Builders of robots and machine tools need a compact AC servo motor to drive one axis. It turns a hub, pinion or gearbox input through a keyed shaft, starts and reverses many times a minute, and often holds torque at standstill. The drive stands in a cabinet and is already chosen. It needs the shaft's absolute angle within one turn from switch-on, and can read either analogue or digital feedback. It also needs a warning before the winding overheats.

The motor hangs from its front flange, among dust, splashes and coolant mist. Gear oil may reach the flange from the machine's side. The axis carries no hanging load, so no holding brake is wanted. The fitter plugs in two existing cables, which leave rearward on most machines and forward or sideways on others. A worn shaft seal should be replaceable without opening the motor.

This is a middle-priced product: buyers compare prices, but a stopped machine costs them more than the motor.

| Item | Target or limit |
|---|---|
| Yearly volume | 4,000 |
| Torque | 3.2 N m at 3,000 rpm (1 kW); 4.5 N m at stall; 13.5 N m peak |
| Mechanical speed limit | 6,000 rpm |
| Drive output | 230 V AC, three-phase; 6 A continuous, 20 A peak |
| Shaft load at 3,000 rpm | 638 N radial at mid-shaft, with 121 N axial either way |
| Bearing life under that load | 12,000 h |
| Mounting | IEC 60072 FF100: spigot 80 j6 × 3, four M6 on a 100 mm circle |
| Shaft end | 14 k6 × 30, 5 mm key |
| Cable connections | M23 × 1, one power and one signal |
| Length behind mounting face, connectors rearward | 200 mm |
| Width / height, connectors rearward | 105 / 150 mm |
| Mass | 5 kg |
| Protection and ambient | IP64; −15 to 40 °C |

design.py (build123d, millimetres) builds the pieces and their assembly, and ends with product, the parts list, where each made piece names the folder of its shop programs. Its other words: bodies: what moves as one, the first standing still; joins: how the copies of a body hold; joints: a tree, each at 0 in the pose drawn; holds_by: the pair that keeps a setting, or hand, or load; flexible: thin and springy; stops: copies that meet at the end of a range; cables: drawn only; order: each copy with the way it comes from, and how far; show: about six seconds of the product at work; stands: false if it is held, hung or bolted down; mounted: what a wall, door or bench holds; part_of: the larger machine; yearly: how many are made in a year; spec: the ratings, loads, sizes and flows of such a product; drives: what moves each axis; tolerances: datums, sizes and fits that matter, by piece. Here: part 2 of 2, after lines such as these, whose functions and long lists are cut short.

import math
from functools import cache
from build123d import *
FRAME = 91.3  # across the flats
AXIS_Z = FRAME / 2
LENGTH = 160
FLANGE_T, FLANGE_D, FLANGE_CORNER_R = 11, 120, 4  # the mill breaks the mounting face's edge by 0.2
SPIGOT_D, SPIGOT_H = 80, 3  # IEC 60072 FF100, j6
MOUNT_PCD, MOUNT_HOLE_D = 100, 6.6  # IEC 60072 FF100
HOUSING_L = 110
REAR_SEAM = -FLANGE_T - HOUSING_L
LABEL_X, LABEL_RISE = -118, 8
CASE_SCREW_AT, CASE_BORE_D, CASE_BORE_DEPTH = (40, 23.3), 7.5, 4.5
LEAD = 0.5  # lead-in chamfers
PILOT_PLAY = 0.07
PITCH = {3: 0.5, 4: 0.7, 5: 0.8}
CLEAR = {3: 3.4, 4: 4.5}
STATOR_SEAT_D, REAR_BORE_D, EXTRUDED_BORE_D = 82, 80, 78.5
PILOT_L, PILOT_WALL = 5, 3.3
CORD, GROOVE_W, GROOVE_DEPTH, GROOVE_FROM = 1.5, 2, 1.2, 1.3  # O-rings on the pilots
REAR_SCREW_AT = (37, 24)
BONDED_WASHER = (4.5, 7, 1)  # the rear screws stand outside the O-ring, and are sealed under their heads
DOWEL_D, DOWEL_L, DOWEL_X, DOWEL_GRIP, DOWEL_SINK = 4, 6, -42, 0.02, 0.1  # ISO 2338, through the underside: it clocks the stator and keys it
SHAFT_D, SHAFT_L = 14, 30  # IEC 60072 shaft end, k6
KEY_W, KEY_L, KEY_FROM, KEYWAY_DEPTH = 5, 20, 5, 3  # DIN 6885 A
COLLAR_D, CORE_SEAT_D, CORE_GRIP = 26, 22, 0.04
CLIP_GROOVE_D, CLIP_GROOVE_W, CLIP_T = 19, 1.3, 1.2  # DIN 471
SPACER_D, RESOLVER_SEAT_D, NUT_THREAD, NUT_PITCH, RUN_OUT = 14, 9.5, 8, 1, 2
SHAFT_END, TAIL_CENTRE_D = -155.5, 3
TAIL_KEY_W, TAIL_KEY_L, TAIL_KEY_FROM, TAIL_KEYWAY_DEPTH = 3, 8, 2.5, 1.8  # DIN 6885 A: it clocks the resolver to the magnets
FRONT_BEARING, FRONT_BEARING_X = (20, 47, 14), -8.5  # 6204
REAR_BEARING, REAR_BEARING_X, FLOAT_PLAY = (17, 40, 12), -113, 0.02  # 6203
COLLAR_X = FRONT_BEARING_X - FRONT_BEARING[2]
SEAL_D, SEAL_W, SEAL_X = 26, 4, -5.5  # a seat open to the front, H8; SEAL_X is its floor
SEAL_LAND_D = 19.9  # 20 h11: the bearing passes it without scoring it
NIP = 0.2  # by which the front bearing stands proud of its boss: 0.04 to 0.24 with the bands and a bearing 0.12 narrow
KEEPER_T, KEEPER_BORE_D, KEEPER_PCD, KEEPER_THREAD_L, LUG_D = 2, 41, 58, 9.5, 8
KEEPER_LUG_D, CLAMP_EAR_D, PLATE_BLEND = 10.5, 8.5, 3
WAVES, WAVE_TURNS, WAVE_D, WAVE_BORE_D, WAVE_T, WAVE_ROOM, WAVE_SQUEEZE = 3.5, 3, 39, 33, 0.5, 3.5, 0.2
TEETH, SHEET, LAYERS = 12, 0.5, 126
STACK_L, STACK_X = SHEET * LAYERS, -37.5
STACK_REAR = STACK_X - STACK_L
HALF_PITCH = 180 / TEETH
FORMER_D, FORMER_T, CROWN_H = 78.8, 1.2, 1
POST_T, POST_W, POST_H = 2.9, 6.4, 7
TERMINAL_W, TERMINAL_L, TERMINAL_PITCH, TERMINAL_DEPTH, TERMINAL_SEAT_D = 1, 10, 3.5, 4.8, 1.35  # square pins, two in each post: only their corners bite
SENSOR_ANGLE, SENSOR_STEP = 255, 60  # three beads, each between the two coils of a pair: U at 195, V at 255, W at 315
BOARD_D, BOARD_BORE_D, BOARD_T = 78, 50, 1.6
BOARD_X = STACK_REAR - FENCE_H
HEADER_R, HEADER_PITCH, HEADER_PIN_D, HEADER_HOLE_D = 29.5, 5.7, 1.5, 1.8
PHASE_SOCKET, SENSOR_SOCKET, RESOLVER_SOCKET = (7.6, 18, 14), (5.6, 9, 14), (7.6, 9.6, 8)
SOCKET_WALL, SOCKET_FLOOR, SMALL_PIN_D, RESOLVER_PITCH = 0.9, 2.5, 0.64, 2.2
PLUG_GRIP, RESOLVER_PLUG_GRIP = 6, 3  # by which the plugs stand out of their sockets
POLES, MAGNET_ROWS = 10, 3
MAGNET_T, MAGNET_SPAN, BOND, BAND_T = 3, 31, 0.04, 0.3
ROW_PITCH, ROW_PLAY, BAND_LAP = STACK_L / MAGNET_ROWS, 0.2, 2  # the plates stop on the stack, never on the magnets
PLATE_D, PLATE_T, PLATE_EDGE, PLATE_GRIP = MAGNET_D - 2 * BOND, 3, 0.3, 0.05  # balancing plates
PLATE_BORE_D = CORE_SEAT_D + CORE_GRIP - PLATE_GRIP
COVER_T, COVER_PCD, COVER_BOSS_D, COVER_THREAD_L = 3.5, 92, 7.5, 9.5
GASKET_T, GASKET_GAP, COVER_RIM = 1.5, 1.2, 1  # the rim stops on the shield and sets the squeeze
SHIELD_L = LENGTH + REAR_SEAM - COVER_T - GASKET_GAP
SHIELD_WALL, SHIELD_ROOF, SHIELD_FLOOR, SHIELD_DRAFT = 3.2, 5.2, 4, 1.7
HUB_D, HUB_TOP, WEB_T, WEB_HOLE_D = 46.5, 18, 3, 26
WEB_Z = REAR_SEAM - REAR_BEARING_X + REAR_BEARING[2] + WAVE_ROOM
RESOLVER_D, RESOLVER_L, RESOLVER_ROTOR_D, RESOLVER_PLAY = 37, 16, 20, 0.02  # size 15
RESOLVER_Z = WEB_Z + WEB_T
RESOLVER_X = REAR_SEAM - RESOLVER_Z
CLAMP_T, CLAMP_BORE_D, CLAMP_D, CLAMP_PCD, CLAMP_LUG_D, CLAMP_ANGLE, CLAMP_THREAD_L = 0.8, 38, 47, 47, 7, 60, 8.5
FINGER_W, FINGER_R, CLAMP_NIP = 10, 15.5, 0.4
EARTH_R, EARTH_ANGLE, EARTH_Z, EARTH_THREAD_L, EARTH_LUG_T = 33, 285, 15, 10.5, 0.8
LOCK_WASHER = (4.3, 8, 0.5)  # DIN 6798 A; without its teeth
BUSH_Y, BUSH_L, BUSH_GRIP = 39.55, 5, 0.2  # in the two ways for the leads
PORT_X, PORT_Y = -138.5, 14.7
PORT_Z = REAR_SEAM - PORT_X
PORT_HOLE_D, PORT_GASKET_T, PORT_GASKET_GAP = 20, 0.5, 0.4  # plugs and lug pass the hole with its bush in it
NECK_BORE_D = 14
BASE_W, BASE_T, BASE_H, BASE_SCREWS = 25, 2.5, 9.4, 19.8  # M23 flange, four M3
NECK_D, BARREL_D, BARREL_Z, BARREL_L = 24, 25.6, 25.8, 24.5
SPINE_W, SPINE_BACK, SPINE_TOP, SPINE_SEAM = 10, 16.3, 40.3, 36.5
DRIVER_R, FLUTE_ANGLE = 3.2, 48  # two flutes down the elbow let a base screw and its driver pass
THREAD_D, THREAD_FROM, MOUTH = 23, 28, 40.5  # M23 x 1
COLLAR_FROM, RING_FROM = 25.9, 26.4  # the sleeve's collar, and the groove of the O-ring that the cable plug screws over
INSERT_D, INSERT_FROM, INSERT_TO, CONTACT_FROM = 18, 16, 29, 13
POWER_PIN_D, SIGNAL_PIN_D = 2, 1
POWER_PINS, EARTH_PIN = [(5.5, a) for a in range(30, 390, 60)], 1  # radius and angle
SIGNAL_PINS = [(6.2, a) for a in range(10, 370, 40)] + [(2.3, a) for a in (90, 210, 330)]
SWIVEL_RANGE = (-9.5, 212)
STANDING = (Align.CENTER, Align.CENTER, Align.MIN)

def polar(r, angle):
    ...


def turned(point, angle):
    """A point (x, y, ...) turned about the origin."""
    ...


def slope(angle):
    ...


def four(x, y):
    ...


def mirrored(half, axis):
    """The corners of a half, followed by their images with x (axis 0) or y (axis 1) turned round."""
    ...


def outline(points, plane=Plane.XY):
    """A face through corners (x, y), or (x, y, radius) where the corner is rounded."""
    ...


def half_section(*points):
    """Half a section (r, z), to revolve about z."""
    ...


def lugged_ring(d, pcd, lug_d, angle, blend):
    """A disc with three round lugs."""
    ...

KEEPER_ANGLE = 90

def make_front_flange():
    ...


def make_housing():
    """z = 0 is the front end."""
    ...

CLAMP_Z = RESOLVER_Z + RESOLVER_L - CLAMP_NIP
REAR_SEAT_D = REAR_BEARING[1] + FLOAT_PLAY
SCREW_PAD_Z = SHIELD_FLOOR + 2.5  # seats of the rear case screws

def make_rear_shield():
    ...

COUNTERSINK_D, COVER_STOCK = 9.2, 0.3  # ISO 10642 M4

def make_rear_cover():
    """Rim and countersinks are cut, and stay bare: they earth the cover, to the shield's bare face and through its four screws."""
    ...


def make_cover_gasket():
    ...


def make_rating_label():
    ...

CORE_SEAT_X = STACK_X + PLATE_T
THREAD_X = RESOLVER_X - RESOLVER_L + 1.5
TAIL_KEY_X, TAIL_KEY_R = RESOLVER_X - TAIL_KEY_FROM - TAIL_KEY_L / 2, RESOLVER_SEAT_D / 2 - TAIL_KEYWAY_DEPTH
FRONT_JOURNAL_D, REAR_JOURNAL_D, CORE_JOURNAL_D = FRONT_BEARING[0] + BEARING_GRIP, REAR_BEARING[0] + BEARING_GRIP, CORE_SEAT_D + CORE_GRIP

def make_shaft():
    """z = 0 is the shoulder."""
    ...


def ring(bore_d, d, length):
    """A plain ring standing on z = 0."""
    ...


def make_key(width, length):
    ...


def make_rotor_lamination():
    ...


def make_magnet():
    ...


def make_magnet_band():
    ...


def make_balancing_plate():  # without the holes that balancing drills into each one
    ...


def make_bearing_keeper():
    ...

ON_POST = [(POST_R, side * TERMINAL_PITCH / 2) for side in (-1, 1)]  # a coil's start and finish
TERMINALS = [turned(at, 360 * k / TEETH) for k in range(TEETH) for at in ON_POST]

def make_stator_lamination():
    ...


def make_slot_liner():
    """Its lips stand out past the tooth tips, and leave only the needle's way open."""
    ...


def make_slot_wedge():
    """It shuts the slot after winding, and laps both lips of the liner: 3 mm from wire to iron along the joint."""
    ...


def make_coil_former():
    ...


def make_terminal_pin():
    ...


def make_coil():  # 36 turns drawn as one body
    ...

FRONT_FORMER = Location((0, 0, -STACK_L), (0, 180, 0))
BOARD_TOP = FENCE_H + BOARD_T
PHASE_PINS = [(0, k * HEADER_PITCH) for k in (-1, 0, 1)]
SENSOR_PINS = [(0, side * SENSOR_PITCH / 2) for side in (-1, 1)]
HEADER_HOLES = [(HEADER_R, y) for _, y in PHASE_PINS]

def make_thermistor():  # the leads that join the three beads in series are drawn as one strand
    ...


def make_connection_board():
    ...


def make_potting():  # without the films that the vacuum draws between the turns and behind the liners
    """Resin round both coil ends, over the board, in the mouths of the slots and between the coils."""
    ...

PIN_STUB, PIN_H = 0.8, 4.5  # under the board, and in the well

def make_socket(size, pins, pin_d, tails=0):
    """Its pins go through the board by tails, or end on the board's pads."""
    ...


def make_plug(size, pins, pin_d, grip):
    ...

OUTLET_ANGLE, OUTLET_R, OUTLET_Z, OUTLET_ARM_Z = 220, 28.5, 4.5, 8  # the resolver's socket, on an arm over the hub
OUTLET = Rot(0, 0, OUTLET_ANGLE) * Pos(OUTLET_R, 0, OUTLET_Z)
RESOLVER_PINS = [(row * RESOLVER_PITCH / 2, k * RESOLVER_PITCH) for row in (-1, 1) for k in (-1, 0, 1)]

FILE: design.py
HUB_SLEEVE_D = 14  # of the resolver's rotor


def make_resolver_stator():
    bore, r = RESOLVER_ROTOR_D / 2 + 0.3, RESOLVER_D / 2
    with BuildPart() as part:
        revolve(half_section((bore, 1.5), (r - 4.5, 1.5), (r - 4, 0), (r - LEAD, 0), (r, LEAD), (r, RESOLVER_L), (r - 4, RESOLVER_L), (r - 4.5, RESOLVER_L - 1.5), (bore, RESOLVER_L - 1.5)), Axis.Z)
        with PolarLocations(OUTLET_R - RESOLVER_SOCKET[0] / 2 + LEAD, 1, OUTLET_ANGLE), Locations((0, 0, OUTLET_ARM_Z)):
            Box(8, 7, 4, align=(Align.MAX, Align.CENTER, Align.MIN))
        with Locations(OUTLET):
            add(make_socket(RESOLVER_SOCKET, RESOLVER_PINS, SMALL_PIN_D))
    return part.part


def make_resolver_rotor():
    bore, hub, r = (RESOLVER_SEAT_D + RESOLVER_PLAY) / 2, HUB_SLEEVE_D / 2, RESOLVER_ROTOR_D / 2
    with BuildPart() as part:
        revolve(half_section((bore + 0.3, 0), (hub, 0), (hub, 1.5), (r, 1.5, 1), (r, RESOLVER_L - 1.5, 1), (hub, RESOLVER_L - 1.5), (hub, RESOLVER_L), (bore, RESOLVER_L), (bore, 0.3)), Axis.Z)
        Box(TAIL_KEY_W + RESOLVER_PLAY, TAIL_KEY_R + TAIL_KEY_W + 0.2, RESOLVER_L, align=(Align.CENTER, Align.MIN, Align.MIN), mode=Mode.SUBTRACT)
    return part.part


def make_resolver_clamp():
    """Drawn flat, as it is cut; the resolver lifts its fingers."""
    with BuildPart() as part:
        with BuildSketch() as sketch:
            add(lugged_ring(CLAMP_D, CLAMP_PCD, CLAMP_EAR_D, CLAMP_ANGLE, PLATE_BLEND))
            Circle(CLAMP_BORE_D / 2, mode=Mode.SUBTRACT)
            with PolarLocations(FINGER_R, 3, CLAMP_ANGLE + 60):
                RectangleRounded(5, FINGER_W, 1, align=(Align.MIN, Align.CENTER))
            fillet([v for v in sketch.vertices() if abs(math.hypot(v.X, v.Y) - CLAMP_BORE_D / 2) < 1e-4 and abs(v.Y) > 1e-4], 0.8)
            with PolarLocations(CLAMP_PCD / 2, 3, CLAMP_ANGLE):
                Circle(CLEAR[3] / 2, mode=Mode.SUBTRACT)
        extrude(amount=CLAMP_T)
    return part.part


LUG_REACH, LUG_BARREL_D = 12, 3.6


def make_earth_lug():
    with BuildPart() as part:
        with BuildSketch():
            Circle(4)
            Rectangle(LUG_REACH - 3, 2.4, align=(Align.MIN, Align.CENTER))
            Circle(2.15, mode=Mode.SUBTRACT)
        extrude(amount=EARTH_LUG_T)
        with BuildSketch(Plane.YZ.offset(LUG_REACH)), Locations((0, LUG_BARREL_D / 2 - 0.2)):
            Circle(LUG_BARREL_D / 2)
        extrude(amount=-6)
    return part.part


def make_lead_bush():
    bore, r = PORT_HOLE_D / 2 - 0.8, (PORT_HOLE_D + BUSH_GRIP) / 2
    with BuildPart() as part:
        revolve(half_section((bore, -1.2, 0.8), (r + 1.1, -1.2), (r + 1.1, 0), (r, 0), (r, BUSH_L - LEAD), (r - 0.4, BUSH_L), (bore, BUSH_L)), Axis.Z)
    return part.part


# ---------------------------------------------------------------- Receptacles

SWIVEL_D, SWIVEL_TOP, SWIVEL_PLAY = 17, 14.5, 0.05  # the base's spigot in the elbow
BARREL_AXIS = Plane(origin=(0, 0, BARREL_Z), x_dir=(0, -1, 0), z_dir=(-1, 0, 0))


def swivel_section(play):
    """The spigot on which the elbow turns; its C-ring, spring washer and seal belong to the bought unit"""
    r, top = SWIVEL_D / 2 + play, SWIVEL_TOP + play
    return half_section((0, BASE_H - 1), (r, BASE_H - 1), (r, top - LEAD), (r - LEAD, top), (0, top))


@cache
def make_receptacle_base():
    with BuildPart() as part:
        with BuildSketch():
            RectangleRounded(BASE_W, BASE_W, 2.6)
        extrude(amount=BASE_T)
        with BuildSketch(Plane.XY.offset(BASE_T)) as body:
            Rectangle(BASE_W, BASE_W)
            with GridLocations(BASE_SCREWS + 3.4, BASE_SCREWS + 3.4, 2, 2):
                Circle(5.4, mode=Mode.SUBTRACT)
            fillet(body.vertices(), 0.6)
        extrude(amount=BASE_H - BASE_T)
        revolve(half_section((BASE_W / 2 - 0.3, BASE_H), (BASE_W, BASE_H), (BASE_W, BASE_H - 7)), Axis.Z, mode=Mode.SUBTRACT)
        revolve(swivel_section(0), Axis.Z)
        Hole(NECK_BORE_D / 2)
        with GridLocations(BASE_SCREWS, BASE_SCREWS, 2, 2):
            Hole(1.6)
    return part.part


@cache
def make_receptacle_elbow():
    r, foot, spine = BARREL_D / 2, BASE_H + SWIVEL_PLAY, SPINE_W / 2
    flank = [(4, 10.4), (11.9, 8.4), (12.2, spine, 0.6), (SPINE_BACK, spine - 0.6, 3.4)]  # the back, from above
    shoulder = [(3.5, 11.3, 2), (11, 16.5), (11, 33), (spine, 36.6), (spine - 0.8, SPINE_TOP, 1.6)]  # and from behind
    with BuildPart() as part:
        extrude(outline(mirrored(flank, 1), Plane.XY.offset(foot)), amount=SPINE_TOP, dir=(0, 0, 1))
        extrude(outline(mirrored(shoulder, 0), Plane.YZ), amount=FRAME, both=True, mode=Mode.INTERSECT)
        extrude(outline([(0, foot), (12.5, foot), (SPINE_BACK + 1, 16.5), (SPINE_BACK + 1, SPINE_TOP - 2), (SPINE_BACK - 1.5, SPINE_TOP + 0.5), (0, SPINE_TOP + 0.5)], Plane.XZ),
                amount=BASE_W, both=True, mode=Mode.INTERSECT)
        # Barrel and neck
        revolve(BARREL_AXIS * half_section((0, -8.5), (r - 3.4, -8.5), (r, -6.2), (r, BARREL_L - 0.7), (r - 0.7, BARREL_L), (r - 0.7, COLLAR_FROM), (0, COLLAR_FROM)),
                Axis(BARREL_AXIS.origin, BARREL_AXIS.z_dir))
        with Locations((0, 0, foot)):
            Cylinder(NECK_D / 2, BARREL_Z - foot, align=STANDING)
        # A ridge runs from the back into the barrel
        with BuildSketch(Plane.YZ.offset(8)), Locations((0, SPINE_TOP - 3.05)):
            RectangleRounded(8.2, 6, 2)
        with BuildSketch(Plane.YZ.offset(-20)), Locations((0, BARREL_Z + r - 3.15)):
            RectangleRounded(5, 6, 2)
        loft()
        # Round hollows in the barrel's sides, the seam of the back's cap, and the flutes above two of the base screws
        with Locations((-10.4, 16.9), (-10.4, -16.9)):
            Cylinder(5.2, SPINE_TOP, align=STANDING, mode=Mode.SUBTRACT)
        with BuildSketch(Plane.XY.offset(SPINE_SEAM)):
            with Locations((SPINE_BACK, 0)):
                Rectangle(SPINE_W, BASE_W)
            offset(outline(mirrored(flank, 1)), -0.3, kind=Kind.INTERSECTION, mode=Mode.SUBTRACT)
        extrude(amount=0.4, mode=Mode.SUBTRACT)
        floor = BASE_SCREWS / 2 - DRIVER_R
        corner = BASE_SCREWS / 2 - DRIVER_R * slope(FLUTE_ANGLE / 2)
        for side in (1, -1):
            flute = [(corner - 8 / slope(FLUTE_ANGLE), floor + 8), (corner, floor, DRIVER_R), (BASE_W, floor), (BASE_W, floor + 8)]
            extrude(outline([(x, side * y, *radius) for x, y, *radius in flute]), amount=SPINE_TOP, dir=(0, 0, 1), mode=Mode.SUBTRACT)
        # Inside
        revolve(swivel_section(SWIVEL_PLAY), Axis.Z, mode=Mode.SUBTRACT)
        Cylinder(NECK_BORE_D / 2, BARREL_Z, align=STANDING, mode=Mode.SUBTRACT)
        with Locations((-2.5, 0, BARREL_Z - 2.5)):  # room for the leads to bend
            Sphere(8.6, mode=Mode.SUBTRACT)
        with BuildSketch(BARREL_AXIS.offset(-3.5)):
            Circle(INSERT_D / 2)
        extrude(amount=BARREL_L + 4, mode=Mode.SUBTRACT)
        with BuildSketch(BARREL_AXIS.offset(INSERT_FROM + 2)):
            Circle(INSERT_D / 2 + 1.5)
        extrude(amount=BARREL_L, mode=Mode.SUBTRACT)
    return part.part


@cache
def make_receptacle_nose():
    """The threaded sleeve, along the barrel's axis."""
    bore, r = INSERT_D / 2, THREAD_D / 2
    with BuildPart() as part:
        revolve(half_section((bore, INSERT_FROM + 2), (bore + 1.5, INSERT_FROM + 2), (bore + 1.5, COLLAR_FROM), (r + 0.6, COLLAR_FROM), (r + 0.6, RING_FROM), (r - 1, RING_FROM),
                             (r - 1, THREAD_FROM), (r, THREAD_FROM), (r, MOUTH - 0.7), (r - 0.7, MOUTH), (bore + 1, MOUTH), (bore + 1, INSERT_TO), (bore, INSERT_TO)), Axis.Z)
        with Locations((0, bore + 0.6, INSERT_TO)):  # coding key
            Box(2, 1.4, MOUTH - INSERT_TO - 2, align=STANDING)
    return part.part


def make_o_ring(bore_d):
    with BuildPart() as part:
        Torus((bore_d + CORD) / 2, CORD / 2)
    return part.part


def make_receptacle_gasket():
    with BuildPart() as part:
        with BuildSketch():
            RectangleRounded(BASE_W, BASE_W, 2.6)
            Circle(PORT_HOLE_D / 2, mode=Mode.SUBTRACT)
            with GridLocations(BASE_SCREWS, BASE_SCREWS, 2, 2):
                Circle(1.6, mode=Mode.SUBTRACT)
        extrude(amount=PORT_GASKET_T)
    return part.part


def make_insert(pins, pin_d):
    with BuildPart() as part:
        with BuildSketch(Plane.XY.offset(INSERT_FROM)):
            Circle(INSERT_D / 2)
            with Locations(*[polar(*p) for p in pins]):
                Circle(pin_d / 2, mode=Mode.SUBTRACT)
        extrude(amount=INSERT_TO - INSERT_FROM)
    return part.part


def make_contact(pin_d):
    """A pin with its crimp barrel behind the insert."""
    r, barrel = pin_d / 2, pin_d / 2 + 0.4
    with BuildPart() as part:
        revolve(half_section((0, CONTACT_FROM), (barrel, CONTACT_FROM), (barrel, INSERT_FROM), (r, INSERT_FROM), (r, MOUTH - 3.5), (r / 2, MOUTH - 3), (0, MOUTH - 3)), Axis.Z)
    return part.part


def make_earth_bridge():
    """The clip by which the power receptacle's earth contact is bonded to its shell."""
    with BuildPart() as part:
        with BuildSketch(Plane.XY.offset(INSERT_FROM)):
            with PolarLocations(POWER_PINS[EARTH_PIN][0], 1, POWER_PINS[EARTH_PIN][1]):
                Rectangle(INSERT_D / 2, 2.4, align=(Align.MIN, Align.CENTER))
                Circle(POWER_PIN_D / 2 + 0.9)
                Circle(POWER_PIN_D / 2 + 0.4, mode=Mode.SUBTRACT)
            Circle(INSERT_D / 2, mode=Mode.INTERSECT)
        extrude(amount=-2)
    return part.part


# ---------------------------------------------------------------- Standard parts

def make_dowel():
    """ISO 2338"""
    with BuildPart() as part:
        Cylinder(DOWEL_D / 2, DOWEL_L, align=STANDING)
        chamfer(part.edges().filter_by(GeomType.CIRCLE), 0.4)
    return part.part


def make_cap_screw(d, length):
    """ISO 4762 M4."""
    with BuildPart() as part:
        revolve(half_section((0, -length), (d / 2 - 0.45, -length), (d / 2, 0.48 - length), (d / 2, 0), (3.5, 0), (3.5, d - 0.4), (3.15, d), (0, d)), Axis.Z)
        with BuildSketch(Plane.XY.offset(d)):
            RegularPolygon(1.5, 6, major_radius=False)
        extrude(amount=-2.2, mode=Mode.SUBTRACT)
    return part.part


def make_pan_screw(d, length):
    """ISO 7045."""
    head_d, head_h = {3: (5.6, 2.4), 4: (8, 3.1)}[d]
    with BuildPart() as part:
        revolve(half_section((0, -length), (0.385 * d, -length), (d / 2, 0.12 * d - length), (d / 2, 0), (head_d / 2, 0), (head_d / 2, head_h, 0.55 * head_h), (0, head_h)), Axis.Z)
        with BuildSketch(Plane.XY.offset(head_h)):
            Rectangle(0.5 * head_d, 0.22 * d)
            Rectangle(0.22 * d, 0.5 * head_d)
        extrude(amount=-0.6 * head_h, mode=Mode.SUBTRACT)
    return part.part


def make_button_screw(length):
    """ISO 7380 M4."""
    with BuildPart() as part:
        revolve(half_section((0, -length), (1.55, -length), (2, 0.48 - length), (2, 0), (3.8, 0), (3.8, 0.35), (2.9, 1.7, 3), (1.6, 2.2), (0, 2.2)), Axis.Z)
        with BuildSketch(Plane.XY.offset(2.2)):
            RegularPolygon(1.25, 6, major_radius=False)
        extrude(amount=-1.3, mode=Mode.SUBTRACT)
    return part.part


SUNK_HEAD_D = 8.96


def make_countersunk_screw(length):
    """ISO 10642 M4."""
    with BuildPart() as part:
        revolve(half_section((0, -length), (1.6, -length), (2, 0.4 - length), (2, 2 - SUNK_HEAD_D / 2), (SUNK_HEAD_D / 2, 0), (0, 0)), Axis.Z)
        with BuildSketch():
            RegularPolygon(1.25, 6, major_radius=False)
        extrude(amount=-1.7, mode=Mode.SUBTRACT)
    return part.part


def make_resolver_nut():
    """ISO 4032 M8 x 1"""
    with BuildPart() as part:
        with BuildSketch():
            RegularPolygon(6.5, 6, major_radius=False)
        extrude(amount=6.8)
        revolve(half_section((NUT_THREAD / 2, 0), (6.4, 0), (7.6, 0.8), (7.6, 6), (6.4, 6.8), (NUT_THREAD / 2, 6.8)), Axis.Z, mode=Mode.INTERSECT)
    return part.part


def race(bore, d, width):
    """Radii of a ball bearing: the inner ring's land, the ball circle and a ball."""
    return bore / 2 + 0.16 * (d - bore), (bore + d) / 4, 0.15 * (d - bore)


def make_inner_ring(size):
    land, circle, ball = race(*size)
    with BuildPart() as part:
        add(ring(size[0], 2 * land, size[2]))
        chamfer(part.edges().filter_by(GeomType.CIRCLE).group_by(SortBy.RADIUS)[0], 0.5)
        with Locations((0, 0, size[2] / 2)):
            Torus(circle, ball + 0.05, mode=Mode.SUBTRACT)
    return part.part


def make_outer_ring(size):  # with its seals, and its balls drawn as one ring
    (land, circle, ball), r, width = race(*size), size[1] / 2, size[2]
    lip, shoulder = land + 0.3, 2 * circle - land
    side = [(r, 0.3), (r - 0.3, 0), (shoulder + 0.5, 0), (shoulder + 0.5, 0.3), (lip, 0.3), (lip, 1.2), (shoulder, 1.2)]
    with BuildPart() as part:
        revolve(half_section(*side, *((x, width - z) for x, z in reversed(side))), Axis.Z)
        with Locations((0, 0, width / 2)):
            Torus(circle, ball)
    return part.part


def make_circlip():
    """DIN 471 20 x 1.2"""
    with BuildPart() as part:
        with BuildSketch():
            with Locations((0, -0.6)):
                Circle(11.5)
            with Locations((2.9, 11.1), (-2.9, 11.1)):
                Circle(2.2)
                Circle(1, mode=Mode.SUBTRACT)
            Circle(CLIP_GROOVE_D / 2, mode=Mode.SUBTRACT)
            Rectangle(1.8, 15, align=(Align.CENTER, Align.MIN), mode=Mode.SUBTRACT)
        extrude(amount=CLIP_T)
    return part.part


def make_shaft_seal():
    """20 x 26 x 4. z = 0 is its closed back, with the second lip; the open side and the sprung lip face out, toward the oil. Lips and rim are drawn into what they press on."""
    lip, rim = SEAL_LAND_D / 2 - 0.15, SEAL_D / 2 + 0.05
    with BuildPart() as part:
        revolve(half_section((lip + 0.1, 0), (rim - 0.4, 0), (rim, 0.6), (rim, SEAL_W), (rim - 1, SEAL_W), (rim - 1, 1.2, 0.3), (lip + 1.4, 1.2, 0.3), (lip + 1.4, SEAL_W - 0.6),
                             (lip + 0.6, SEAL_W - 0.6), (lip, SEAL_W - 1.3), (lip + 0.7, 0.9), (lip + 0.1, 0.3)), Axis.Z)
    return part.part


def make_wave_spring():
    """One strip, wound crest to crest. Drawn a little higher than its room, not at its free height"""
    step, halves = (WAVE_ROOM + WAVE_SQUEEZE + 0.03) / WAVE_TURNS, round(2 * WAVES)
    crests = [step * min(k // halves, WAVE_TURNS - 1) + k % 2 * (step - WAVE_T - 0.03) for k in range(halves * WAVE_TURNS + 1)]
    heights = [a + (b - a) * (1 - math.cos(math.pi * k / 4)) / 2 for a, b in zip(crests, crests[1:]) for k in range(4)] + crests[-1:]
    rims = [Edge.make_spline([(*polar(d / 2, 45 * k / WAVES), z + rise) for k, rise in enumerate(heights)], parameters=list(range(len(heights))))
            for d, z in ((WAVE_BORE_D, 0), (WAVE_D, 0), (WAVE_D, WAVE_T), (WAVE_BORE_D, WAVE_T))]
    ends = [Face(Wire.make_polygon([rim @ end for rim in rims])) for end in (0, 1)]
    with BuildPart() as part:
        add(Solid(Shell([*(Face.make_surface_from_curves(rims[k], rims[k - 1]) for k in range(4)), *ends])))
    return part.part


# ---------------------------------------------------------------- Places

def forward(x, turn=0):
    """On the axis at station x, z toward the shaft's tip, y up."""
    return Plane(origin=(x, 0, AXIS_Z), x_dir=(0, 1, 0), z_dir=(1, 0, 0)).location * Rot(0, 0, turn)


def rearward(x, turn=0):
    """On the axis at station x, z toward the cover, y up."""
    return Plane(origin=(x, 0, AXIS_Z), x_dir=(0, -1, 0), z_dir=(-1, 0, 0)).location * Rot(0, 0, turn)


SHIELD = rearward(REAR_SEAM)
POWER_PORT, SIGNAL_PORT = (Location((PORT_X, y, FRAME + PORT_GASKET_GAP)) for y in (-PORT_Y, PORT_Y))
BARREL = BARREL_AXIS.location

STATOR = rearward(STACK_REAR)
PHASE_HEADER, SENSOR_HEADER = (STATOR * Rot(0, 0, angle) * Pos(HEADER_R, 0, BOARD_TOP) for angle in (0, SENSOR_ANGLE))
SLOTS = [rearward(STACK_X + FORMER_T, HALF_PITCH + 360 * k / TEETH) for k in range(TEETH)]
EARTH_LUG = SHIELD * Pos(*polar(EARTH_R, EARTH_ANGLE), EARTH_Z) * Rot(0, 0, EARTH_ANGLE + 90)
PORTS = (POWER_PORT, SIGNAL_PORT)
ON_PILOT = GROOVE_FROM + GROOVE_W / 2

if __name__ == "__main__":
    case_screw, small_screw, button_screw, cover_screw = make_cap_screw(4, 16), make_pan_screw(3, 8), make_button_screw(10), make_countersunk_screw(12)
    stator_lamination, rotor_lamination, coil = make_stator_lamination(), make_rotor_lamination(), make_coil()
    magnet, plate, port_gasket, nose_ring = make_magnet(), make_balancing_plate(), make_receptacle_gasket(), make_o_ring(21)
    power_contact, signal_contact, bonded_washer, lead_bush = make_contact(POWER_PIN_D), make_contact(SIGNAL_PIN_D), ring(*BONDED_WASHER), make_lead_bush()
    assembly = Compound(children=[
        forward(-FLANGE_T) * make_housing(),  # Housing-1
        forward(0) * make_front_flange(),  # Front flange-1
        SHIELD * make_rear_shield(),  # Rear shield-1
        rearward(COVER_T - LENGTH) * make_rear_cover(),  # Rear cover-1
        SHIELD * Pos(0, 0, SHIELD_L + (GASKET_GAP - GASKET_T) / 2) * make_cover_gasket(),  # Cover gasket-1
        rearward(-FLANGE_T - ON_PILOT) * make_o_ring(79),  # Front O-ring-1
        forward(REAR_SEAM + ON_PILOT) * make_o_ring(77),  # Rear O-ring-1
        Location((LABEL_X, -FRAME / 2, AXIS_Z + LABEL_RISE), (90, 0, 0)) * make_rating_label(),  # Rating label-1
        *[forward(-CASE_BORE_DEPTH) * Pos(*p) * case_screw for p in four(*CASE_SCREW_AT)],  # Case screw, thread lock
        *[SHIELD * Pos(*p, SCREW_PAD_Z + BONDED_WASHER[2]) * case_screw for p in four(*REAR_SCREW_AT)],  # Case screw, thread lock
        *[SHIELD * Pos(*p, SCREW_PAD_Z) * bonded_washer for p in four(*REAR_SCREW_AT)],  # Bonded washer
        *[rearward((COUNTERSINK_D - SUNK_HEAD_D) / 2 - LENGTH) * Pos(*polar(COVER_PCD / 2, a)) * cover_screw for a in range(45, 360, 90)],  # Cover screw, thread lock
        # Stator
        Location((DOWEL_X, 0, DOWEL_SINK)) * make_dowel(),  # Stator dowel-1
        *[rearward(STACK_X - k * SHEET) * stator_lamination for k in range(LAYERS)],  # Stator lamination
        *[slot * make_slot_liner() for slot in SLOTS],  # Slot liner
        *[slot * make_slot_wedge() for slot in SLOTS],  # Slot wedge
        *[STATOR * end * make_coil_former() for end in (FRONT_FORMER, Location())],  # Coil former
        *[STATOR * Rot(0, 0, 360 * k / TEETH) * Pos(*at, POST_H - TERMINAL_DEPTH) * make_terminal_pin() for k in range(TEETH) for at in ON_POST],  # Terminal pin
        *[STATOR * Rot(0, 0, 360 * k / TEETH) * coil for k in range(TEETH)],  # Coil
        STATOR * Rot(0, 0, SENSOR_ANGLE) * make_thermistor(),  # Thermistor-1
        STATOR * make_potting(),  # Potting-1
        rearward(BOARD_X) * make_connection_board(),  # Connection board-1
        PHASE_HEADER * make_socket(PHASE_SOCKET, PHASE_PINS, HEADER_PIN_D, BOARD_T + PIN_STUB),  # Phase header-1
        PHASE_HEADER * make_plug(PHASE_SOCKET, PHASE_PINS, HEADER_PIN_D, PLUG_GRIP),  # Phase plug-1
        SENSOR_HEADER * make_socket(SENSOR_SOCKET, SENSOR_PINS, SMALL_PIN_D),  # Thermistor header-1
        SENSOR_HEADER * make_plug(SENSOR_SOCKET, SENSOR_PINS, SMALL_PIN_D, PLUG_GRIP),  # Thermistor plug-1
        # Rotor
        forward(0) * make_shaft(),  # Shaft-1
        Location((KEY_FROM + KEY_L / 2, 0, AXIS_Z + SHAFT_D / 2 - KEYWAY_DEPTH)) * make_key(KEY_W, KEY_L),  # Key-1
        Location((TAIL_KEY_X, 0, AXIS_Z + TAIL_KEY_R)) * make_key(TAIL_KEY_W, TAIL_KEY_L),  # Resolver key-1
        *[rearward(STACK_X - k * SHEET) * rotor_lamination for k in range(LAYERS)],  # Rotor lamination
        *[rearward(x) * plate for x in (CORE_SEAT_X, STACK_REAR)],  # Balancing plate
        *[rearward(STACK_X - ROW_PLAY / 2 - row * ROW_PITCH, 360 * (k + 0.5) / POLES - MAGNET_SPAN / 2) * magnet for row in range(MAGNET_ROWS) for k in range(POLES)],  # Magnet
        rearward(STACK_X + BAND_LAP) * make_magnet_band(),  # Magnet band-1
        # Bearings
        forward(SEAL_X) * make_shaft_seal(),  # Shaft seal-1
        forward(FRONT_BEARING_X) * make_circlip(),  # Circlip-1
        rearward(FRONT_BEARING_X) * make_inner_ring(FRONT_BEARING),  # Front bearing inner ring-1
        rearward(FRONT_BEARING_X) * make_outer_ring(FRONT_BEARING),  # Front bearing outer ring-1
        rearward(COLLAR_X) * make_bearing_keeper(),  # Bearing keeper-1
        *[rearward(COLLAR_X - KEEPER_T) * Pos(*polar(KEEPER_PCD / 2, KEEPER_ANGLE + a)) * button_screw for a in (0, 120, 240)],  # Keeper screw, thread lock
        rearward(REAR_BEARING_X) * make_inner_ring(REAR_BEARING),  # Rear bearing inner ring-1
        rearward(REAR_BEARING_X) * make_outer_ring(REAR_BEARING),  # Rear bearing outer ring-1
        forward(REAR_SEAM - WEB_Z) * make_wave_spring(),  # Wave spring-1
        # Feedback chamber
        rearward(RESOLVER_X) * make_resolver_stator(),  # Resolver stator-1
        rearward(RESOLVER_X) * make_resolver_rotor(),  # Resolver rotor-1
        rearward(RESOLVER_X) * OUTLET * make_plug(RESOLVER_SOCKET, RESOLVER_PINS, SMALL_PIN_D, RESOLVER_PLUG_GRIP),  # Resolver plug-1
        rearward(RESOLVER_X - RESOLVER_L) * make_resolver_nut(),  # Resolver nut, thread lock-1
        SHIELD * Pos(0, 0, CLAMP_Z) * make_resolver_clamp(),  # Resolver clamp-1
        *[SHIELD * Pos(*polar(CLAMP_PCD / 2, CLAMP_ANGLE + a), CLAMP_Z + CLAMP_T) * small_screw for a in (0, 120, 240)],  # Resolver screw, thread lock
        EARTH_LUG * make_earth_lug(),  # Earth lug-1
        EARTH_LUG * Pos(0, 0, EARTH_LUG_T) * ring(*LOCK_WASHER),  # Lock washer-1
        EARTH_LUG * Pos(0, 0, EARTH_LUG_T + LOCK_WASHER[2]) * button_screw,  # Earth screw-1
        *[Location((PORT_X, y, AXIS_Z + BUSH_Y)) * lead_bush for y in (-PORT_Y, PORT_Y)],  # Lead bush
        # Receptacles
        *[port * Pos(0, 0, -(PORT_GASKET_GAP + PORT_GASKET_T) / 2) * port_gasket for port in PORTS],  # Receptacle gasket
        *[port * Pos(*p, BASE_T) * small_screw for port in PORTS for p in four(BASE_SCREWS / 2, BASE_SCREWS / 2)],  # Receptacle screw, thread sealant
        *[port * BARREL * Pos(0, 0, (RING_FROM + THREAD_FROM) / 2) * nose_ring for port in PORTS],  # Receptacle O-ring
        POWER_PORT * make_receptacle_base(),  # Power base-1
        POWER_PORT * make_receptacle_elbow(),  # Power elbow-1
        POWER_PORT * BARREL * make_receptacle_nose(),  # Power sleeve-1
        POWER_PORT * BARREL * make_insert(POWER_PINS, POWER_PIN_D),  # Power insert-1
        *[POWER_PORT * BARREL * Pos(*polar(*p)) * power_contact for p in POWER_PINS],  # Power contact
        POWER_PORT * BARREL * make_earth_bridge(),  # Power earth bridge-1
        SIGNAL_PORT * make_receptacle_base(),  # Signal base-1
        SIGNAL_PORT * make_receptacle_elbow(),  # Signal elbow-1
        SIGNAL_PORT * BARREL * make_receptacle_nose(),  # Signal sleeve-1
        SIGNAL_PORT * BARREL * make_insert(SIGNAL_PINS, SIGNAL_PIN_D),  # Signal insert-1
        *[SIGNAL_PORT * BARREL * Pos(*polar(*p)) * signal_contact for p in SIGNAL_PINS],  # Signal contact
    ])


# ---------------------------------------------------------------- Leads, laid out in the rear shield's frame

POWER_LEAD_D, SIGNAL_LEAD_D = 2, 1  # 1 mm2 and 0.14 mm2, PTFE
BARREL_Y = FRAME / 2 + PORT_GASKET_GAP + BARREL_Z
PLUG_TOP = REAR_SEAM - STACK_REAR + BOARD_TOP + PHASE_SOCKET[2] + PLUG_GRIP
UP, BACK = (0, 1, 0), (0, 0, 1)


def way(point, direction, body="frame"):
    at = SHIELD * Location(point)
    toward = (SHIELD * Location(Vector(point) + Vector(direction).normalized())).position - at.position
    return [body, [round(v, 3) for v in at.position], [round(v, 3) for v in toward]]


def into_elbow(side, pin, across, back, body):
    """Up through the base, and round to the crimp barrel of a contact."""
    x, y = polar(*pin)
    rise = (side * PORT_Y + across, PORT_Z + back)
    return [way((rise[0], FRAME / 2 - SHIELD_ROOF - 1, rise[1]), UP), way((rise[0], BARREL_Y + y - CONTACT_FROM + back, rise[1]), UP),
            way((side * PORT_Y + x, BARREL_Y + y, PORT_Z + CONTACT_FROM), BACK, body)]


def phase_lead(k, pin, across, back):
    (x, y), z = HEADER_HOLES[k], 24.5 - 3 * k
    return [way((x, y, PLUG_TOP), BACK), way((x, y + z - PLUG_TOP, z), UP), *into_elbow(1, POWER_PINS[pin], across, back, "power swivel")]


def earth_lead():
    start, z = turned((EARTH_R, LUG_REACH), EARTH_ANGLE), EARTH_Z + LUG_BARREL_D / 2 - 0.2
    round_hub = [way((*polar(37, a), EARTH_Z), (*polar(1, a + 90), 0)) for a in (330, 0)]
    return [way((*start, z), (*polar(1, EARTH_ANGLE + 90), 0)), *round_hub, way((26, 24, EARTH_Z), (-1, 0.9, 0)), *into_elbow(1, POWER_PINS[EARTH_PIN], 0, -2.5, "power swivel")]


def signal_end(pin):
    x, y = polar(*SIGNAL_PINS[pin])
    return into_elbow(-1, SIGNAL_PINS[pin], 0.7 * x, -0.6 * y, "signal swivel")


def round_to_port(r, z, angles):
    """Round the signal side of the chamber: the spare length that lets a plug be drawn."""
    return [way((*polar(r, a), z), (*polar(1, a - 90), 0)) for a in angles]


def resolver_lead(at, pin):
    x, y = at
    top, rise = RESOLVER_Z + OUTLET_Z + RESOLVER_SOCKET[2] + RESOLVER_PLUG_GRIP, 5 + 0.6 * y
    bend = [way(turned((OUTLET_R + x, y, top), OUTLET_ANGLE), BACK), way(turned((OUTLET_R + x, y - rise, top + rise), OUTLET_ANGLE), turned((0, -1, 0), OUTLET_ANGLE))]
    return [*bend, *round_to_port(31 + x, top + rise - 2, (180,)), *round_to_port(31 + x, PORT_Z + rise - 3, (145,)), *signal_end(pin)]


def sensor_lead(at, pin):
    y = at[1]
    rise = 5 + y / 2
    bend = [way(turned((HEADER_R, y, PLUG_TOP), SENSOR_ANGLE), BACK), way(turned((HEADER_R + 2, y - rise, PLUG_TOP + rise), SENSOR_ANGLE), turned((0.6, -1, 0), SENSOR_ANGLE))]
    return [*bend, *round_to_port(36, PLUG_TOP + rise, (225, 185, 145)), *signal_end(pin)]


# ---------------------------------------------------------------- Product

def copies(name, last, first=1):
    return [f"{name}-{k}" for k in range(first, last + 1)]


def put(names, toward=None, travel=None, **words):
    return {"put": [names] if isinstance(names, str) else names, **({"from": toward, "travel": travel} if toward else {}), **words}


def thread(d, start, end, male=False, pitch=None):
    return {"male": male, "d": d, "pitch": pitch or PITCH[d], "from": list(start), "to": list(end)}


def fit(d, z, size, **words):
    """A band on the round face of this diameter."""
    return {"at": [d / 2, 0, z], "size": size, **words}


def level(r, z, band, angle=0):
    """A band on the place of a plane face, from datum A."""
    return {"at": [*polar(r, angle), z], "place": band}

def receptacle(kind, unit, contacts):
    """The parts of one bought receptacle."""
    return {f"{kind} base": {"bought": unit, "material": "zinc", "finish": BLACK, "grams": 20},
            f"{kind} elbow": {"bought": unit, "material": "zinc", "finish": BLACK, "grams": 60},
            f"{kind} sleeve": {"bought": unit, "material": "brass C360", "finish": "chrome", "grams": 20, "hosted": True,  # its mate is the machine's cable plug
                               "threads": [thread(THREAD_D, (0, 0, MOUTH), (0, 0, THREAD_FROM), True, 1)]},
            f"{kind} insert": {"bought": unit, "material": "PA6-GF30 V0", "finish": "#d8d4c8 plastic", "grams": 4},
            f"{kind} contact": {"bought": unit, "material": "brass C360", "finish": "gold", "grams": contacts}}


BLACK = "#38393a paint"
SEAT_FACE = FRAME / 2 - 2  # a radius on the faces where housing and shields meet
FRONT, REAR, ABOVE = [1, 0, 0], [-1, 0, 0], [0, 0, 1]
RESOLVER = "frameless resolver size 15, 2 poles, 7 V 10 kHz, ratio 0.5, 155 C, with keyway and keyed 6-pole socket"
PHASE_CONNECTOR = "keyed wire-to-board connector with latch, sealed for potting, 3 poles, 5.7 mm pitch, PPS, silver-plated, 23 A 600 V, 180 C"
SENSOR_CONNECTOR = "keyed wire-to-board connector with latch, sealed for potting, surface-mount, 2 poles, 3.5 mm pitch, PPS, gold-plated, 3 A 250 V, 180 C"
POWER_RECEPTACLE = "M23 power receptacle, angled, rotatable, 6 poles, 30 A 630 V, earth contact bonded to the shell"
STATOR_SHEETS, ROTOR_SHEETS, MAGNETS = copies("Stator lamination", LAYERS), copies("Rotor lamination", LAYERS), copies("Magnet", POLES * MAGNET_ROWS)
COILS, LINERS, WEDGES, PINS = copies("Coil", TEETH), copies("Slot liner", TEETH), copies("Slot wedge", TEETH), copies("Terminal pin", len(TERMINALS))
POWER_HEAD = ["Power elbow-1", "Power sleeve-1", "Power insert-1", "Power earth bridge-1", *copies("Power contact", len(POWER_PINS))]
SIGNAL_HEAD = ["Signal elbow-1", "Signal sleeve-1", "Signal insert-1", *copies("Signal contact", len(SIGNAL_PINS))]

product = {
    "name": "AC servo motor",
    "yearly": 4000,
    "pieces": {
        "Housing": {"folder": "housing", "material": "aluminium 6063-T6", "finish": BLACK},
        "Front flange": {"folder": "front_flange", "material": "aluminium A380", "finish": "aluminium"},  # bright all over
        "Rear shield": {"folder": "rear_shield", "material": "aluminium A380", "finish": BLACK},
        "Rear cover": {"folder": "rear_cover", "material": "aluminium A380", "finish": BLACK},
        "Cover gasket": {"folder": "cover_gasket", "material": "rubber NBR", "finish": "black rubber"},
        "Rating label": {"folder": "rating_label", "material": "PET", "finish": "#dcdcdc plastic"},
        "Stator lamination": {"folder": "stator_lamination", "material": "electrical steel M400-50A", "finish": "steel"},
        "Slot liner": {"folder": "slot_liner", "material": "PPSU", "finish": "#efe8d2 plastic"},
        "Slot wedge": {"folder": "slot_wedge", "material": "PPSU", "finish": "#efe8d2 plastic"},
        "Coil former": {"folder": "coil_former", "material": "PPS-GF40", "finish": "#e6e0cc plastic"},  # for class F and the solder bath; V0 by nature
        "Connection board": {"folder": "connection_board", "material": "FR4", "finish": "green"},
        "Shaft": {"folder": "shaft", "material": "steel C45", "finish": "steel",
                  "threads": [thread(NUT_THREAD, (0, 0, SHAFT_END), (0, 0, THREAD_X), True, NUT_PITCH)]},
        "Rotor lamination": {"folder": "rotor_lamination", "material": "electrical steel M400-50A", "finish": "steel"},
        "Balancing plate": {"folder": "balancing_plate", "material": "brass C360", "finish": "brass"},
        "Bearing keeper": {"folder": "bearing_keeper", "material": "stainless spring steel 301", "finish": "stainless steel"},
        "Resolver clamp": {"folder": "resolver_clamp", "material": "stainless spring steel 301", "finish": "stainless steel", "flexible": True},
        "Coil": {"bought": "enamelled copper winding wire 0.75 mm, grade 2, class 200, 36 turns", "material": "copper", "finish": "copper", "grams": 23.5},
        "Terminal pin": {"bought": "square coil terminal pin 1 x 1 x 10, hard copper, tinned", "material": "copper", "finish": "tin", "grams": 0.1},
        "Potting": {"bought": "two-part filled epoxy resin for vacuum potting, class F", "material": "epoxy", "finish": "#6b4a22 plastic", "grams": 130},
        "Thermistor": {"bought": "triple PTC thermistor 150 C, DIN 44082, three beads in series, reinforced insulation", "material": "epoxy", "finish": "white plastic", "grams": 0.6},
        "Magnet": {"bought": "NdFeB N38UH arc magnet, nickel plated", "material": "NdFeB", "finish": "nickel", "grams": 5.6},
        "Magnet band": {"bought": "glass banding tape, epoxy impregnated, class H", "material": "glass fibre", "finish": "#c9b878 plastic", "grams": 5},
        "Phase header": {"bought": PHASE_CONNECTOR, "material": "PPS-GF40", "finish": "black plastic", "grams": 3},
        "Phase plug": {"bought": PHASE_CONNECTOR, "material": "PPS-GF40", "finish": "#b9a888 plastic", "grams": 3},
        "Thermistor header": {"bought": SENSOR_CONNECTOR, "material": "PPS-GF40", "finish": "black plastic", "grams": 0.7},
        "Thermistor plug": {"bought": SENSOR_CONNECTOR, "material": "PPS-GF40", "finish": "#b9a888 plastic", "grams": 0.9},
        "Resolver plug": {"bought": "keyed crimp plug with latch, 2 x 3 poles, 2.2 mm pitch, PPS, gold-plated, 2 A 100 V, 180 C", "material": "PPS-GF40", "finish": "#b9a888 plastic", "grams": 0.7},
        "Resolver stator": {"bought": RESOLVER, "material": "steel", "finish": "steel", "grams": 55},
        "Resolver rotor": {"bought": RESOLVER, "material": "steel", "finish": "copper", "grams": 20},
        **receptacle("Power", POWER_RECEPTACLE, 0.7),
        "Power earth bridge": {"bought": POWER_RECEPTACLE, "material": "phosphor bronze", "finish": "tin", "grams": 0.2},
        **receptacle("Signal", "M23 signal receptacle, angled, rotatable, 12 poles, 7 A 160 V", 0.2),
        "Receptacle gasket": {"bought": "flange gasket for M23 receptacles, 25 x 25 x 0.5, FKM", "material": "rubber FKM", "finish": "black rubber", "grams": 0.4},
        "Receptacle O-ring": {"bought": "ORING 21x1.5", "material": "rubber FKM"},
        "Front O-ring": {"bought": "ORING 79x1.5", "material": "rubber FKM"},
        "Rear O-ring": {"bought": "ORING 77x1.5", "material": "rubber FKM"},
        "Shaft seal": {"bought": "radial shaft seal DIN 3760 AS 20 x 26 x 4, two lips, FKM, fitted with grease", "material": "rubber FKM", "finish": "#4a4644 rubber", "grams": 2},
        "Front bearing inner ring": {"bought": "BEARING 6204", "grams": 30},
        "Front bearing outer ring": {"bought": "BEARING 6204", "grams": 76},
        "Rear bearing inner ring": {"bought": "BEARING 6203", "grams": 19},
        "Rear bearing outer ring": {"bought": "BEARING 6203", "grams": 46},
        "Circlip": {"bought": "circlip DIN 471 20 x 1.2", "material": "spring steel", "finish": "blackened steel", "grams": 1.3, "flexible": True},
        "Wave spring": {"bought": "crest-to-crest wave spring 39 x 33 x 0.5, 3 turns of 3.5 waves, free height 7.5, 98 N at 3.5", "material": "spring steel", "finish": "blackened steel", "grams": 4,
                        "flexible": True},
        "Key": {"bought": "parallel key DIN 6885 A 5 x 5 x 20", "material": "steel C45", "finish": "steel", "grams": 3.7},
        "Resolver key": {"bought": "parallel key DIN 6885 A 3 x 3 x 8", "material": "steel C45", "finish": "steel", "grams": 0.5},
        "Stator dowel": {"bought": "ISO2338 4x6", "material": "stainless steel 304"},
        "Earth lug": {"bought": "crimp ring terminal M4, 1 mm2, tinned", "material": "copper", "finish": "tin", "grams": 0.7},
        "Lock washer": {"bought": "serrated lock washer DIN 6798 A 4.3", "material": "spring steel", "finish": "zinc steel", "grams": 0.14},
        "Bonded washer": {"bought": "bonded sealing washer for M4, 4.5 x 7 x 1, steel with FKM lip, self-centring", "material": "steel", "finish": "zinc steel", "grams": 0.15},
        "Lead bush": {"bought": "push-in cable bush for a 20 mm hole, silicone", "material": "silicone", "finish": "black rubber", "grams": 0.5},
        "Case screw, thread lock": {"bought": "ISO4762 M4x16", "finish": "zinc steel"},
        "Cover screw, thread lock": {"bought": "ISO10642 M4x12", "finish": "black steel"},
        "Keeper screw, thread lock": {"bought": "ISO7380 M4x10"},
        "Earth screw": {"bought": "ISO7380 M4x10", "finish": "zinc steel"},
        "Resolver screw, thread lock": {"bought": "ISO7045 M3x8"},
        "Receptacle screw, thread sealant": {"bought": "ISO7045 M3x8", "finish": BLACK},
        "Resolver nut, thread lock": {"bought": "ISO4032 M8x1"},
    },
    "bodies": {
        "frame": ["Housing-1"],
        "rotor": ["Shaft-1", "Key-1", *ROTOR_SHEETS, *copies("Balancing plate", 2), *MAGNETS, "Magnet band-1", "Circlip-1", "Front bearing inner ring-1", "Rear bearing inner ring-1",
                  "Resolver key-1", "Resolver rotor-1", "Resolver nut, thread lock-1"],
        "power swivel": [*POWER_HEAD, "Receptacle O-ring-1"],
        "signal swivel": [*SIGNAL_HEAD, "Receptacle O-ring-2"],
    },
    "joins": [
        *[[a, b, "weld"] for a, b in zip(STATOR_SHEETS, STATOR_SHEETS[1:])],  # laser seams in the four notches
        *[[sheet, "Housing-1", "press"] for sheet in STATOR_SHEETS],  # shrunk into the housing at 150 C
        ["Stator dowel-1", "Housing-1", "press"],
        *[[name, "Potting-1", "glue"] for name in (*COILS, *LINERS, *WEDGES, *copies("Coil former", 2), "Thermistor-1", "Connection board-1", "Housing-1")],  # the resin bonds them
        *[[pin, "Coil former-2", "press"] for pin in PINS],
        *[[pin, COILS[k // 2], "solder"] for k, pin in enumerate(PINS)],
        *[[name, "Connection board-1", "solder"] for name in (*PINS, "Thermistor-1", "Phase header-1", "Thermistor header-1")],
        ["Phase plug-1", "Phase header-1", "snap"], ["Thermistor plug-1", "Thermistor header-1", "snap"], ["Resolver plug-1", "Resolver stator-1", "snap"],
        *[[name, "Shaft-1", "press"] for name in (*ROTOR_SHEETS, *copies("Balancing plate", 2), "Front bearing inner ring-1", "Rear bearing inner ring-1", "Key-1", "Resolver key-1")],
        *[[name, "Magnet band-1", "glue"] for name in (*MAGNETS, *copies("Balancing plate", 2))],
        ["Circlip-1", "Shaft-1", "snap"],
        ["Shaft seal-1", "Front flange-1", "press"],
        *[[name, "Rear shield-1", "press"] for name in copies("Lead bush", 2)],
        *[["Rating label-1", name, "glue"] for name in ("Housing-1", "Rear shield-1")],
    ],
    "joints": [
        {"name": "shaft", "type": "hinge", "on": "frame", "moves": "rotor", "at": [FRONT_BEARING_X - FRONT_BEARING[2] / 2, 0, AXIS_Z], "axis": [1, 0, 0]},
        {"name": "power swivel", "type": "hinge", "on": "frame", "moves": "power swivel", "at": [PORT_X, -PORT_Y, FRAME + SWIVEL_TOP - 2], "axis": [0, 0, 1], "range": SWIVEL_RANGE,
         "holds_by": ["Power base-1", "Power elbow-1"]},
        {"name": "signal swivel", "type": "hinge", "on": "frame", "moves": "signal swivel", "at": [PORT_X, PORT_Y, FRAME + SWIVEL_TOP - 2], "axis": [0, 0, -1], "range": SWIVEL_RANGE,
         "holds_by": ["Signal base-1", "Signal elbow-1"]},
    ],
    "stops": [{"joint": joint, "at": at, "between": ["Power elbow-1", "Signal elbow-1"]} for joint in ("power swivel", "signal swivel") for at in SWIVEL_RANGE],
    # Estimated ratings: 3.2 N m at 3000 rpm, 4.5 N m at stall; 0.85 N m/A, 52 V per 1000 rpm, 1.8 ohm between lines.
    "drives": [{"joint": "shaft", "by": ["Coil-1", "Magnet-1"], "rated": 3.2, "peak": 13.5, "speed": 18000, "brake": False}],
    # Supply: the cabinet's drive feeds U, V and W with 230 V AC, 3.8 A rated, 5.3 A at stall, 18 A peak, and holds fuse, current limit (I2t, for overloads too brief for the thermistor),
    # safe torque-off and stop circuit.
    # Winding: power contacts 4, 5, 6 - three 1 mm2 leads - phase plug and header - connection board - terminal pins - four coils a phase, in star. Contacts 1 and 3 are free for a brake.
    # Earth: power contact 2 - bridge to the receptacle's shell, and 1 mm2 lead - lug on its own screw in the rear shield - bare seam faces to housing, flange and cover.
    # Resolver: 7 V 10 kHz, 50 mA from the drive's feedback input; signal contacts - six leads (excitation, sine, cosine) - resolver plug.
    # Thermistor: 2.5 V, 1 mA from the drive's temperature input; signal contacts - two leads - thermistor plug and header - connection board - a bead in each phase, in series.
    "cables": [
        {"d": POWER_LEAD_D, "finish": "black plastic", "through": phase_lead(0, 3, -4.5, 1.5)},
        {"d": POWER_LEAD_D, "finish": "red plastic", "through": phase_lead(1, 4, 0, 3)},
        {"d": POWER_LEAD_D, "finish": "blue plastic", "through": phase_lead(2, 5, 4.5, 1.5)},
        {"d": POWER_LEAD_D, "finish": "#9db82a plastic", "through": earth_lead()},
        *[{"d": SIGNAL_LEAD_D, "finish": f"{colour} plastic", "through": resolver_lead(at, pin)} for colour, at, pin in
          zip(("red", "white", "black", "yellow", "blue", "orange"), RESOLVER_PINS, (1, 0, 8, 2, 9, 7))],
        *[{"d": SIGNAL_LEAD_D, "finish": "white plastic", "through": sensor_lead(at, pin)} for at, pin in zip(SENSOR_PINS, (3, 4))],
    ],
    "order": [
        {"group": "board", "steps": [put("Connection board-1"), put(["Phase header-1", "Thermistor header-1"], REAR, 10)]},  # soldered while both sides are open
        {"group": "stator", "steps": [
            put(STATOR_SHEETS[0]), *[put(sheet, REAR, 5) for sheet in STATOR_SHEETS[1:]],
            put(LINERS, REAR, STACK_L + 5),
            put("Coil former-1", FRONT, 10), put("Coil former-2", REAR, 10),
            put(PINS, REAR, 12), put(COILS, in_place="wound"),  # the winder strips the enamel off each end and wraps it round its pin, and the wraps are dip-soldered
            put(WEDGES, REAR, STACK_L + 15), put("Thermistor-1", REAR, 15), put("@board", REAR, 10)]},
        {"group": "rotor", "steps": [
            put("Shaft-1"), put("Balancing plate-1", REAR, 127), *[put(sheet, REAR, 124 - k * SHEET) for k, sheet in enumerate(ROTOR_SHEETS)],
            *[put(MAGNETS[row * POLES:(row + 1) * POLES], REAR, 124 - row * ROW_PITCH) for row in range(MAGNET_ROWS)],
            put("Balancing plate-2", REAR, 62), put("Magnet band-1", in_place="wound"),
            put("Bearing keeper-1", FRONT, 60), put(["Front bearing inner ring-1", "Front bearing outer ring-1"], FRONT, 60), put("Circlip-1", FRONT, 45),
            put(["Rear bearing inner ring-1", "Rear bearing outer ring-1"], REAR, 45), put("Resolver key-1", ABOVE, 25)]},
        {"group": "front end", "steps": [
            put("Front flange-1"), put("Front O-ring-1", REAR, 15), put("@rotor", REAR, 60), put(copies("Keeper screw, thread lock", 3), REAR, 145)]},
        {"group": "rear end", "steps": [put("Rear shield-1"), put("Rear O-ring-1", FRONT, 12), put("Wave spring-1", FRONT, 20),
                                        put(copies("Lead bush", 2), path=[[0, 0, -6.5], [-30, 0, 0]])]},
        # The stack's keyway runs over the dowel, which turns the headers toward the shield's windows
        put("Housing-1"), put("Stator dowel-1", [0, 0, -1], 10), put("@stator", FRONT, 120),
        # Potted under vacuum, rear end up, on a mandrel that shuts the bore and the front: the resin goes in by the board's notches and rises over the board, in plain view
        put("Potting-1", in_place="poured"),
        put("@front end", FRONT, 150), put(copies("Case screw, thread lock", 4), FRONT, 55),
        put("@rear end", REAR, 47), put(copies("Bonded washer", 4), REAR, 32), put(copies("Case screw, thread lock", 8, 5), REAR, 50),
        put(["Resolver stator-1", "Resolver rotor-1"], REAR, 30), put("Resolver nut, thread lock-1", REAR, 12),
        put(copies("Receptacle gasket", 2), ABOVE, 10),
        put(["Power base-1", "Signal base-1"], ABOVE, 10), put([f"Receptacle screw, thread sealant-{k}" for k in (2, 3, 6, 7)], ABOVE, 22),
        put(POWER_HEAD, ABOVE, 10), put(SIGNAL_HEAD, ABOVE, 35), put(copies("Receptacle O-ring", 2), REAR, 20),
        put([f"Receptacle screw, thread sealant-{k}" for k in (1, 4, 5, 8)], ABOVE, 50),
        put(["Phase plug-1", "Thermistor plug-1", "Resolver plug-1"], REAR, 45), put("Earth lug-1", REAR, 25), put("Lock washer-1", REAR, 25), put("Earth screw-1", REAR, 32),
        # Direct current from U to V and W holds the rotor at electrical zero; the resolver's stator is turned by its arm until it reads zero, and then its screws are tightened
        put("Resolver clamp-1", REAR, 12), put(copies("Resolver screw, thread lock", 3), REAR, 18),
        put("Cover gasket-1", REAR, 30), put("Rear cover-1", REAR, 30), put(copies("Cover screw, thread lock", 4), REAR, 35),
        put("Shaft seal-1", FRONT, 40), put("Key-1", ABOVE, 10), put("Rating label-1", [0, -1, 0], 10),
    ],
    "show": [
        {"move": {"shaft": 90}, "seconds": 0.5}, {"move": {"shaft": -180}, "seconds": 0.7}, {"move": {"shaft": 1440}, "seconds": 2.6, "steady": True},
        {"move": {"power swivel": 120}, "seconds": 0.6}, {"move": {"power swivel": 0}, "seconds": 0.5},
        {"move": {"signal swivel": 120}, "seconds": 0.6}, {"move": {"signal swivel": 0}, "seconds": 0.5},
    ],
    "tolerances": {
        "Housing": {"general": "ISO 2768-mK", "datums": [[SEAT_FACE, 0, 0], [STATOR_SEAT_D / 2, 0, -PILOT_L]], "features": [
            fit(STATOR_SEAT_D, -PILOT_L, [-0.035, 0], ra=1.6),  # M7
            fit(REAR_BORE_D, PILOT_L - HOUSING_L, "JS7", position=0.03, ra=1.6), level(SEAT_FACE, -HOUSING_L, 0.05)]},
        "Front flange": {"general": "ISO 2768-mK", "datums": [[SEAT_FACE, 0, -FLANGE_T], [(STATOR_SEAT_D - PILOT_PLAY) / 2, 0, -FLANGE_T - LEAD]], "features": [
            fit(STATOR_SEAT_D - PILOT_PLAY, -FLANGE_T - LEAD, "js6", ra=1.6), fit(FRONT_BEARING[1], COLLAR_X + 3, "H6", position=0.02, ra=0.8),
            fit(SEAL_D, SEAL_X + 2, "H8", position=0.05, ra=1.6), level(SEAT_FACE, 0, 0.1),
            level(FRONT_BEARING[1] / 2 - 1.5, FRONT_BEARING_X, 0.02), level(FRONT_BEARING[1] / 2 + 2, COLLAR_X + NIP, 0.02),
            fit(SPIGOT_D, 1, [-0.007, 0.012], position=0.03, ra=1.6)]},  # j6
        "Rear shield": {"general": "ISO 2768-mK", "datums": [[SEAT_FACE, 0, 0], [(REAR_BORE_D - PILOT_PLAY) / 2, 0, -LEAD]], "features": [
            fit(REAR_BORE_D - PILOT_PLAY, -LEAD, "js6", ra=1.6), fit(REAR_SEAT_D, 0, "JS6", position=0.02, ra=0.8),
            fit(RESOLVER_D + RESOLVER_PLAY, RESOLVER_Z + 3, "H7", position=0.03), level(WEB_HOLE_D / 2 + 3, WEB_Z, 0.05),
            level(WEB_HOLE_D / 2 + 3, RESOLVER_Z, 0.04), level(CLAMP_PCD / 2 + 2.5, CLAMP_Z, 0.04, CLAMP_ANGLE)]},
        "Shaft": {"general": "ISO 2768-mK", "datums": [[COLLAR_D / 2 - 1, 0, COLLAR_X], [FRONT_JOURNAL_D / 2, 0, COLLAR_X + 5]], "features": [
            fit(FRONT_JOURNAL_D, COLLAR_X + 5, "h5", ra=0.4), fit(REAR_JOURNAL_D, REAR_BEARING_X - 5, "h5", position=0.01, ra=0.4),
            fit(CORE_JOURNAL_D, STACK_X - STACK_L / 2, "h5", ra=0.8), fit(RESOLVER_SEAT_D, TAIL_KEY_X, "h5", position=0.01, ra=0.8), fit(SEAL_LAND_D, SEAL_X + 1, "js8", position=0.02, ra=0.4),
            level(SHAFT_D / 2 + 1, 0, 0.1), level(REAR_JOURNAL_D / 2 + 1.5, REAR_BEARING_X, 0.05), level(SPACER_D / 2 - 1, RESOLVER_X, 0.05),
            fit(SHAFT_D, SHAFT_L / 2, [0.001, 0.012], position=0.02, ra=0.8)]},  # k6
        "Balancing plate": {"general": "ISO 2768-mK", "datums": [[PLATE_D / 2 - 3, 0, 0], [PLATE_BORE_D / 2, 0, PLATE_T / 2]], "features": [fit(PLATE_BORE_D, PLATE_T / 2, "H6", ra=1.6)]},
    },
    "stands": False,
    "part_of": "axis of a robot or machine tool",
    "mounted": ["Front flange-1"],
    "spec": {
        "size": [SHAFT_L - PORT_X + MOUTH, FRAME, FRAME + PORT_GASKET_GAP + SPINE_TOP],
        "grams": 4500,
        "volts": 230, "watts": 1000, "ip": 64, "celsius": [-15, 40],  # volts from the drive, watts at the shaft
        "rpm": 6000,  # the mechanical limit; 230 V gives about 4400 without load
        "mates": [["Front flange-1", f"PCD {MOUNT_PCD}"], ["Power sleeve-1", "M23x1"], ["Signal sleeve-1", "M23x1"]],
        "loads": [{"on": "Shaft-1", "newtons": 638, "way": [0, 0, -1], "at": [SHAFT_L / 2, 0, AXIS_Z]},
                  {"on": "Shaft-1", "newtons": 121, "way": REAR, "at": [SHAFT_L, 0, AXIS_Z]},
                  {"joint": "shaft", "newton_metres": 13.5}],
    },
}
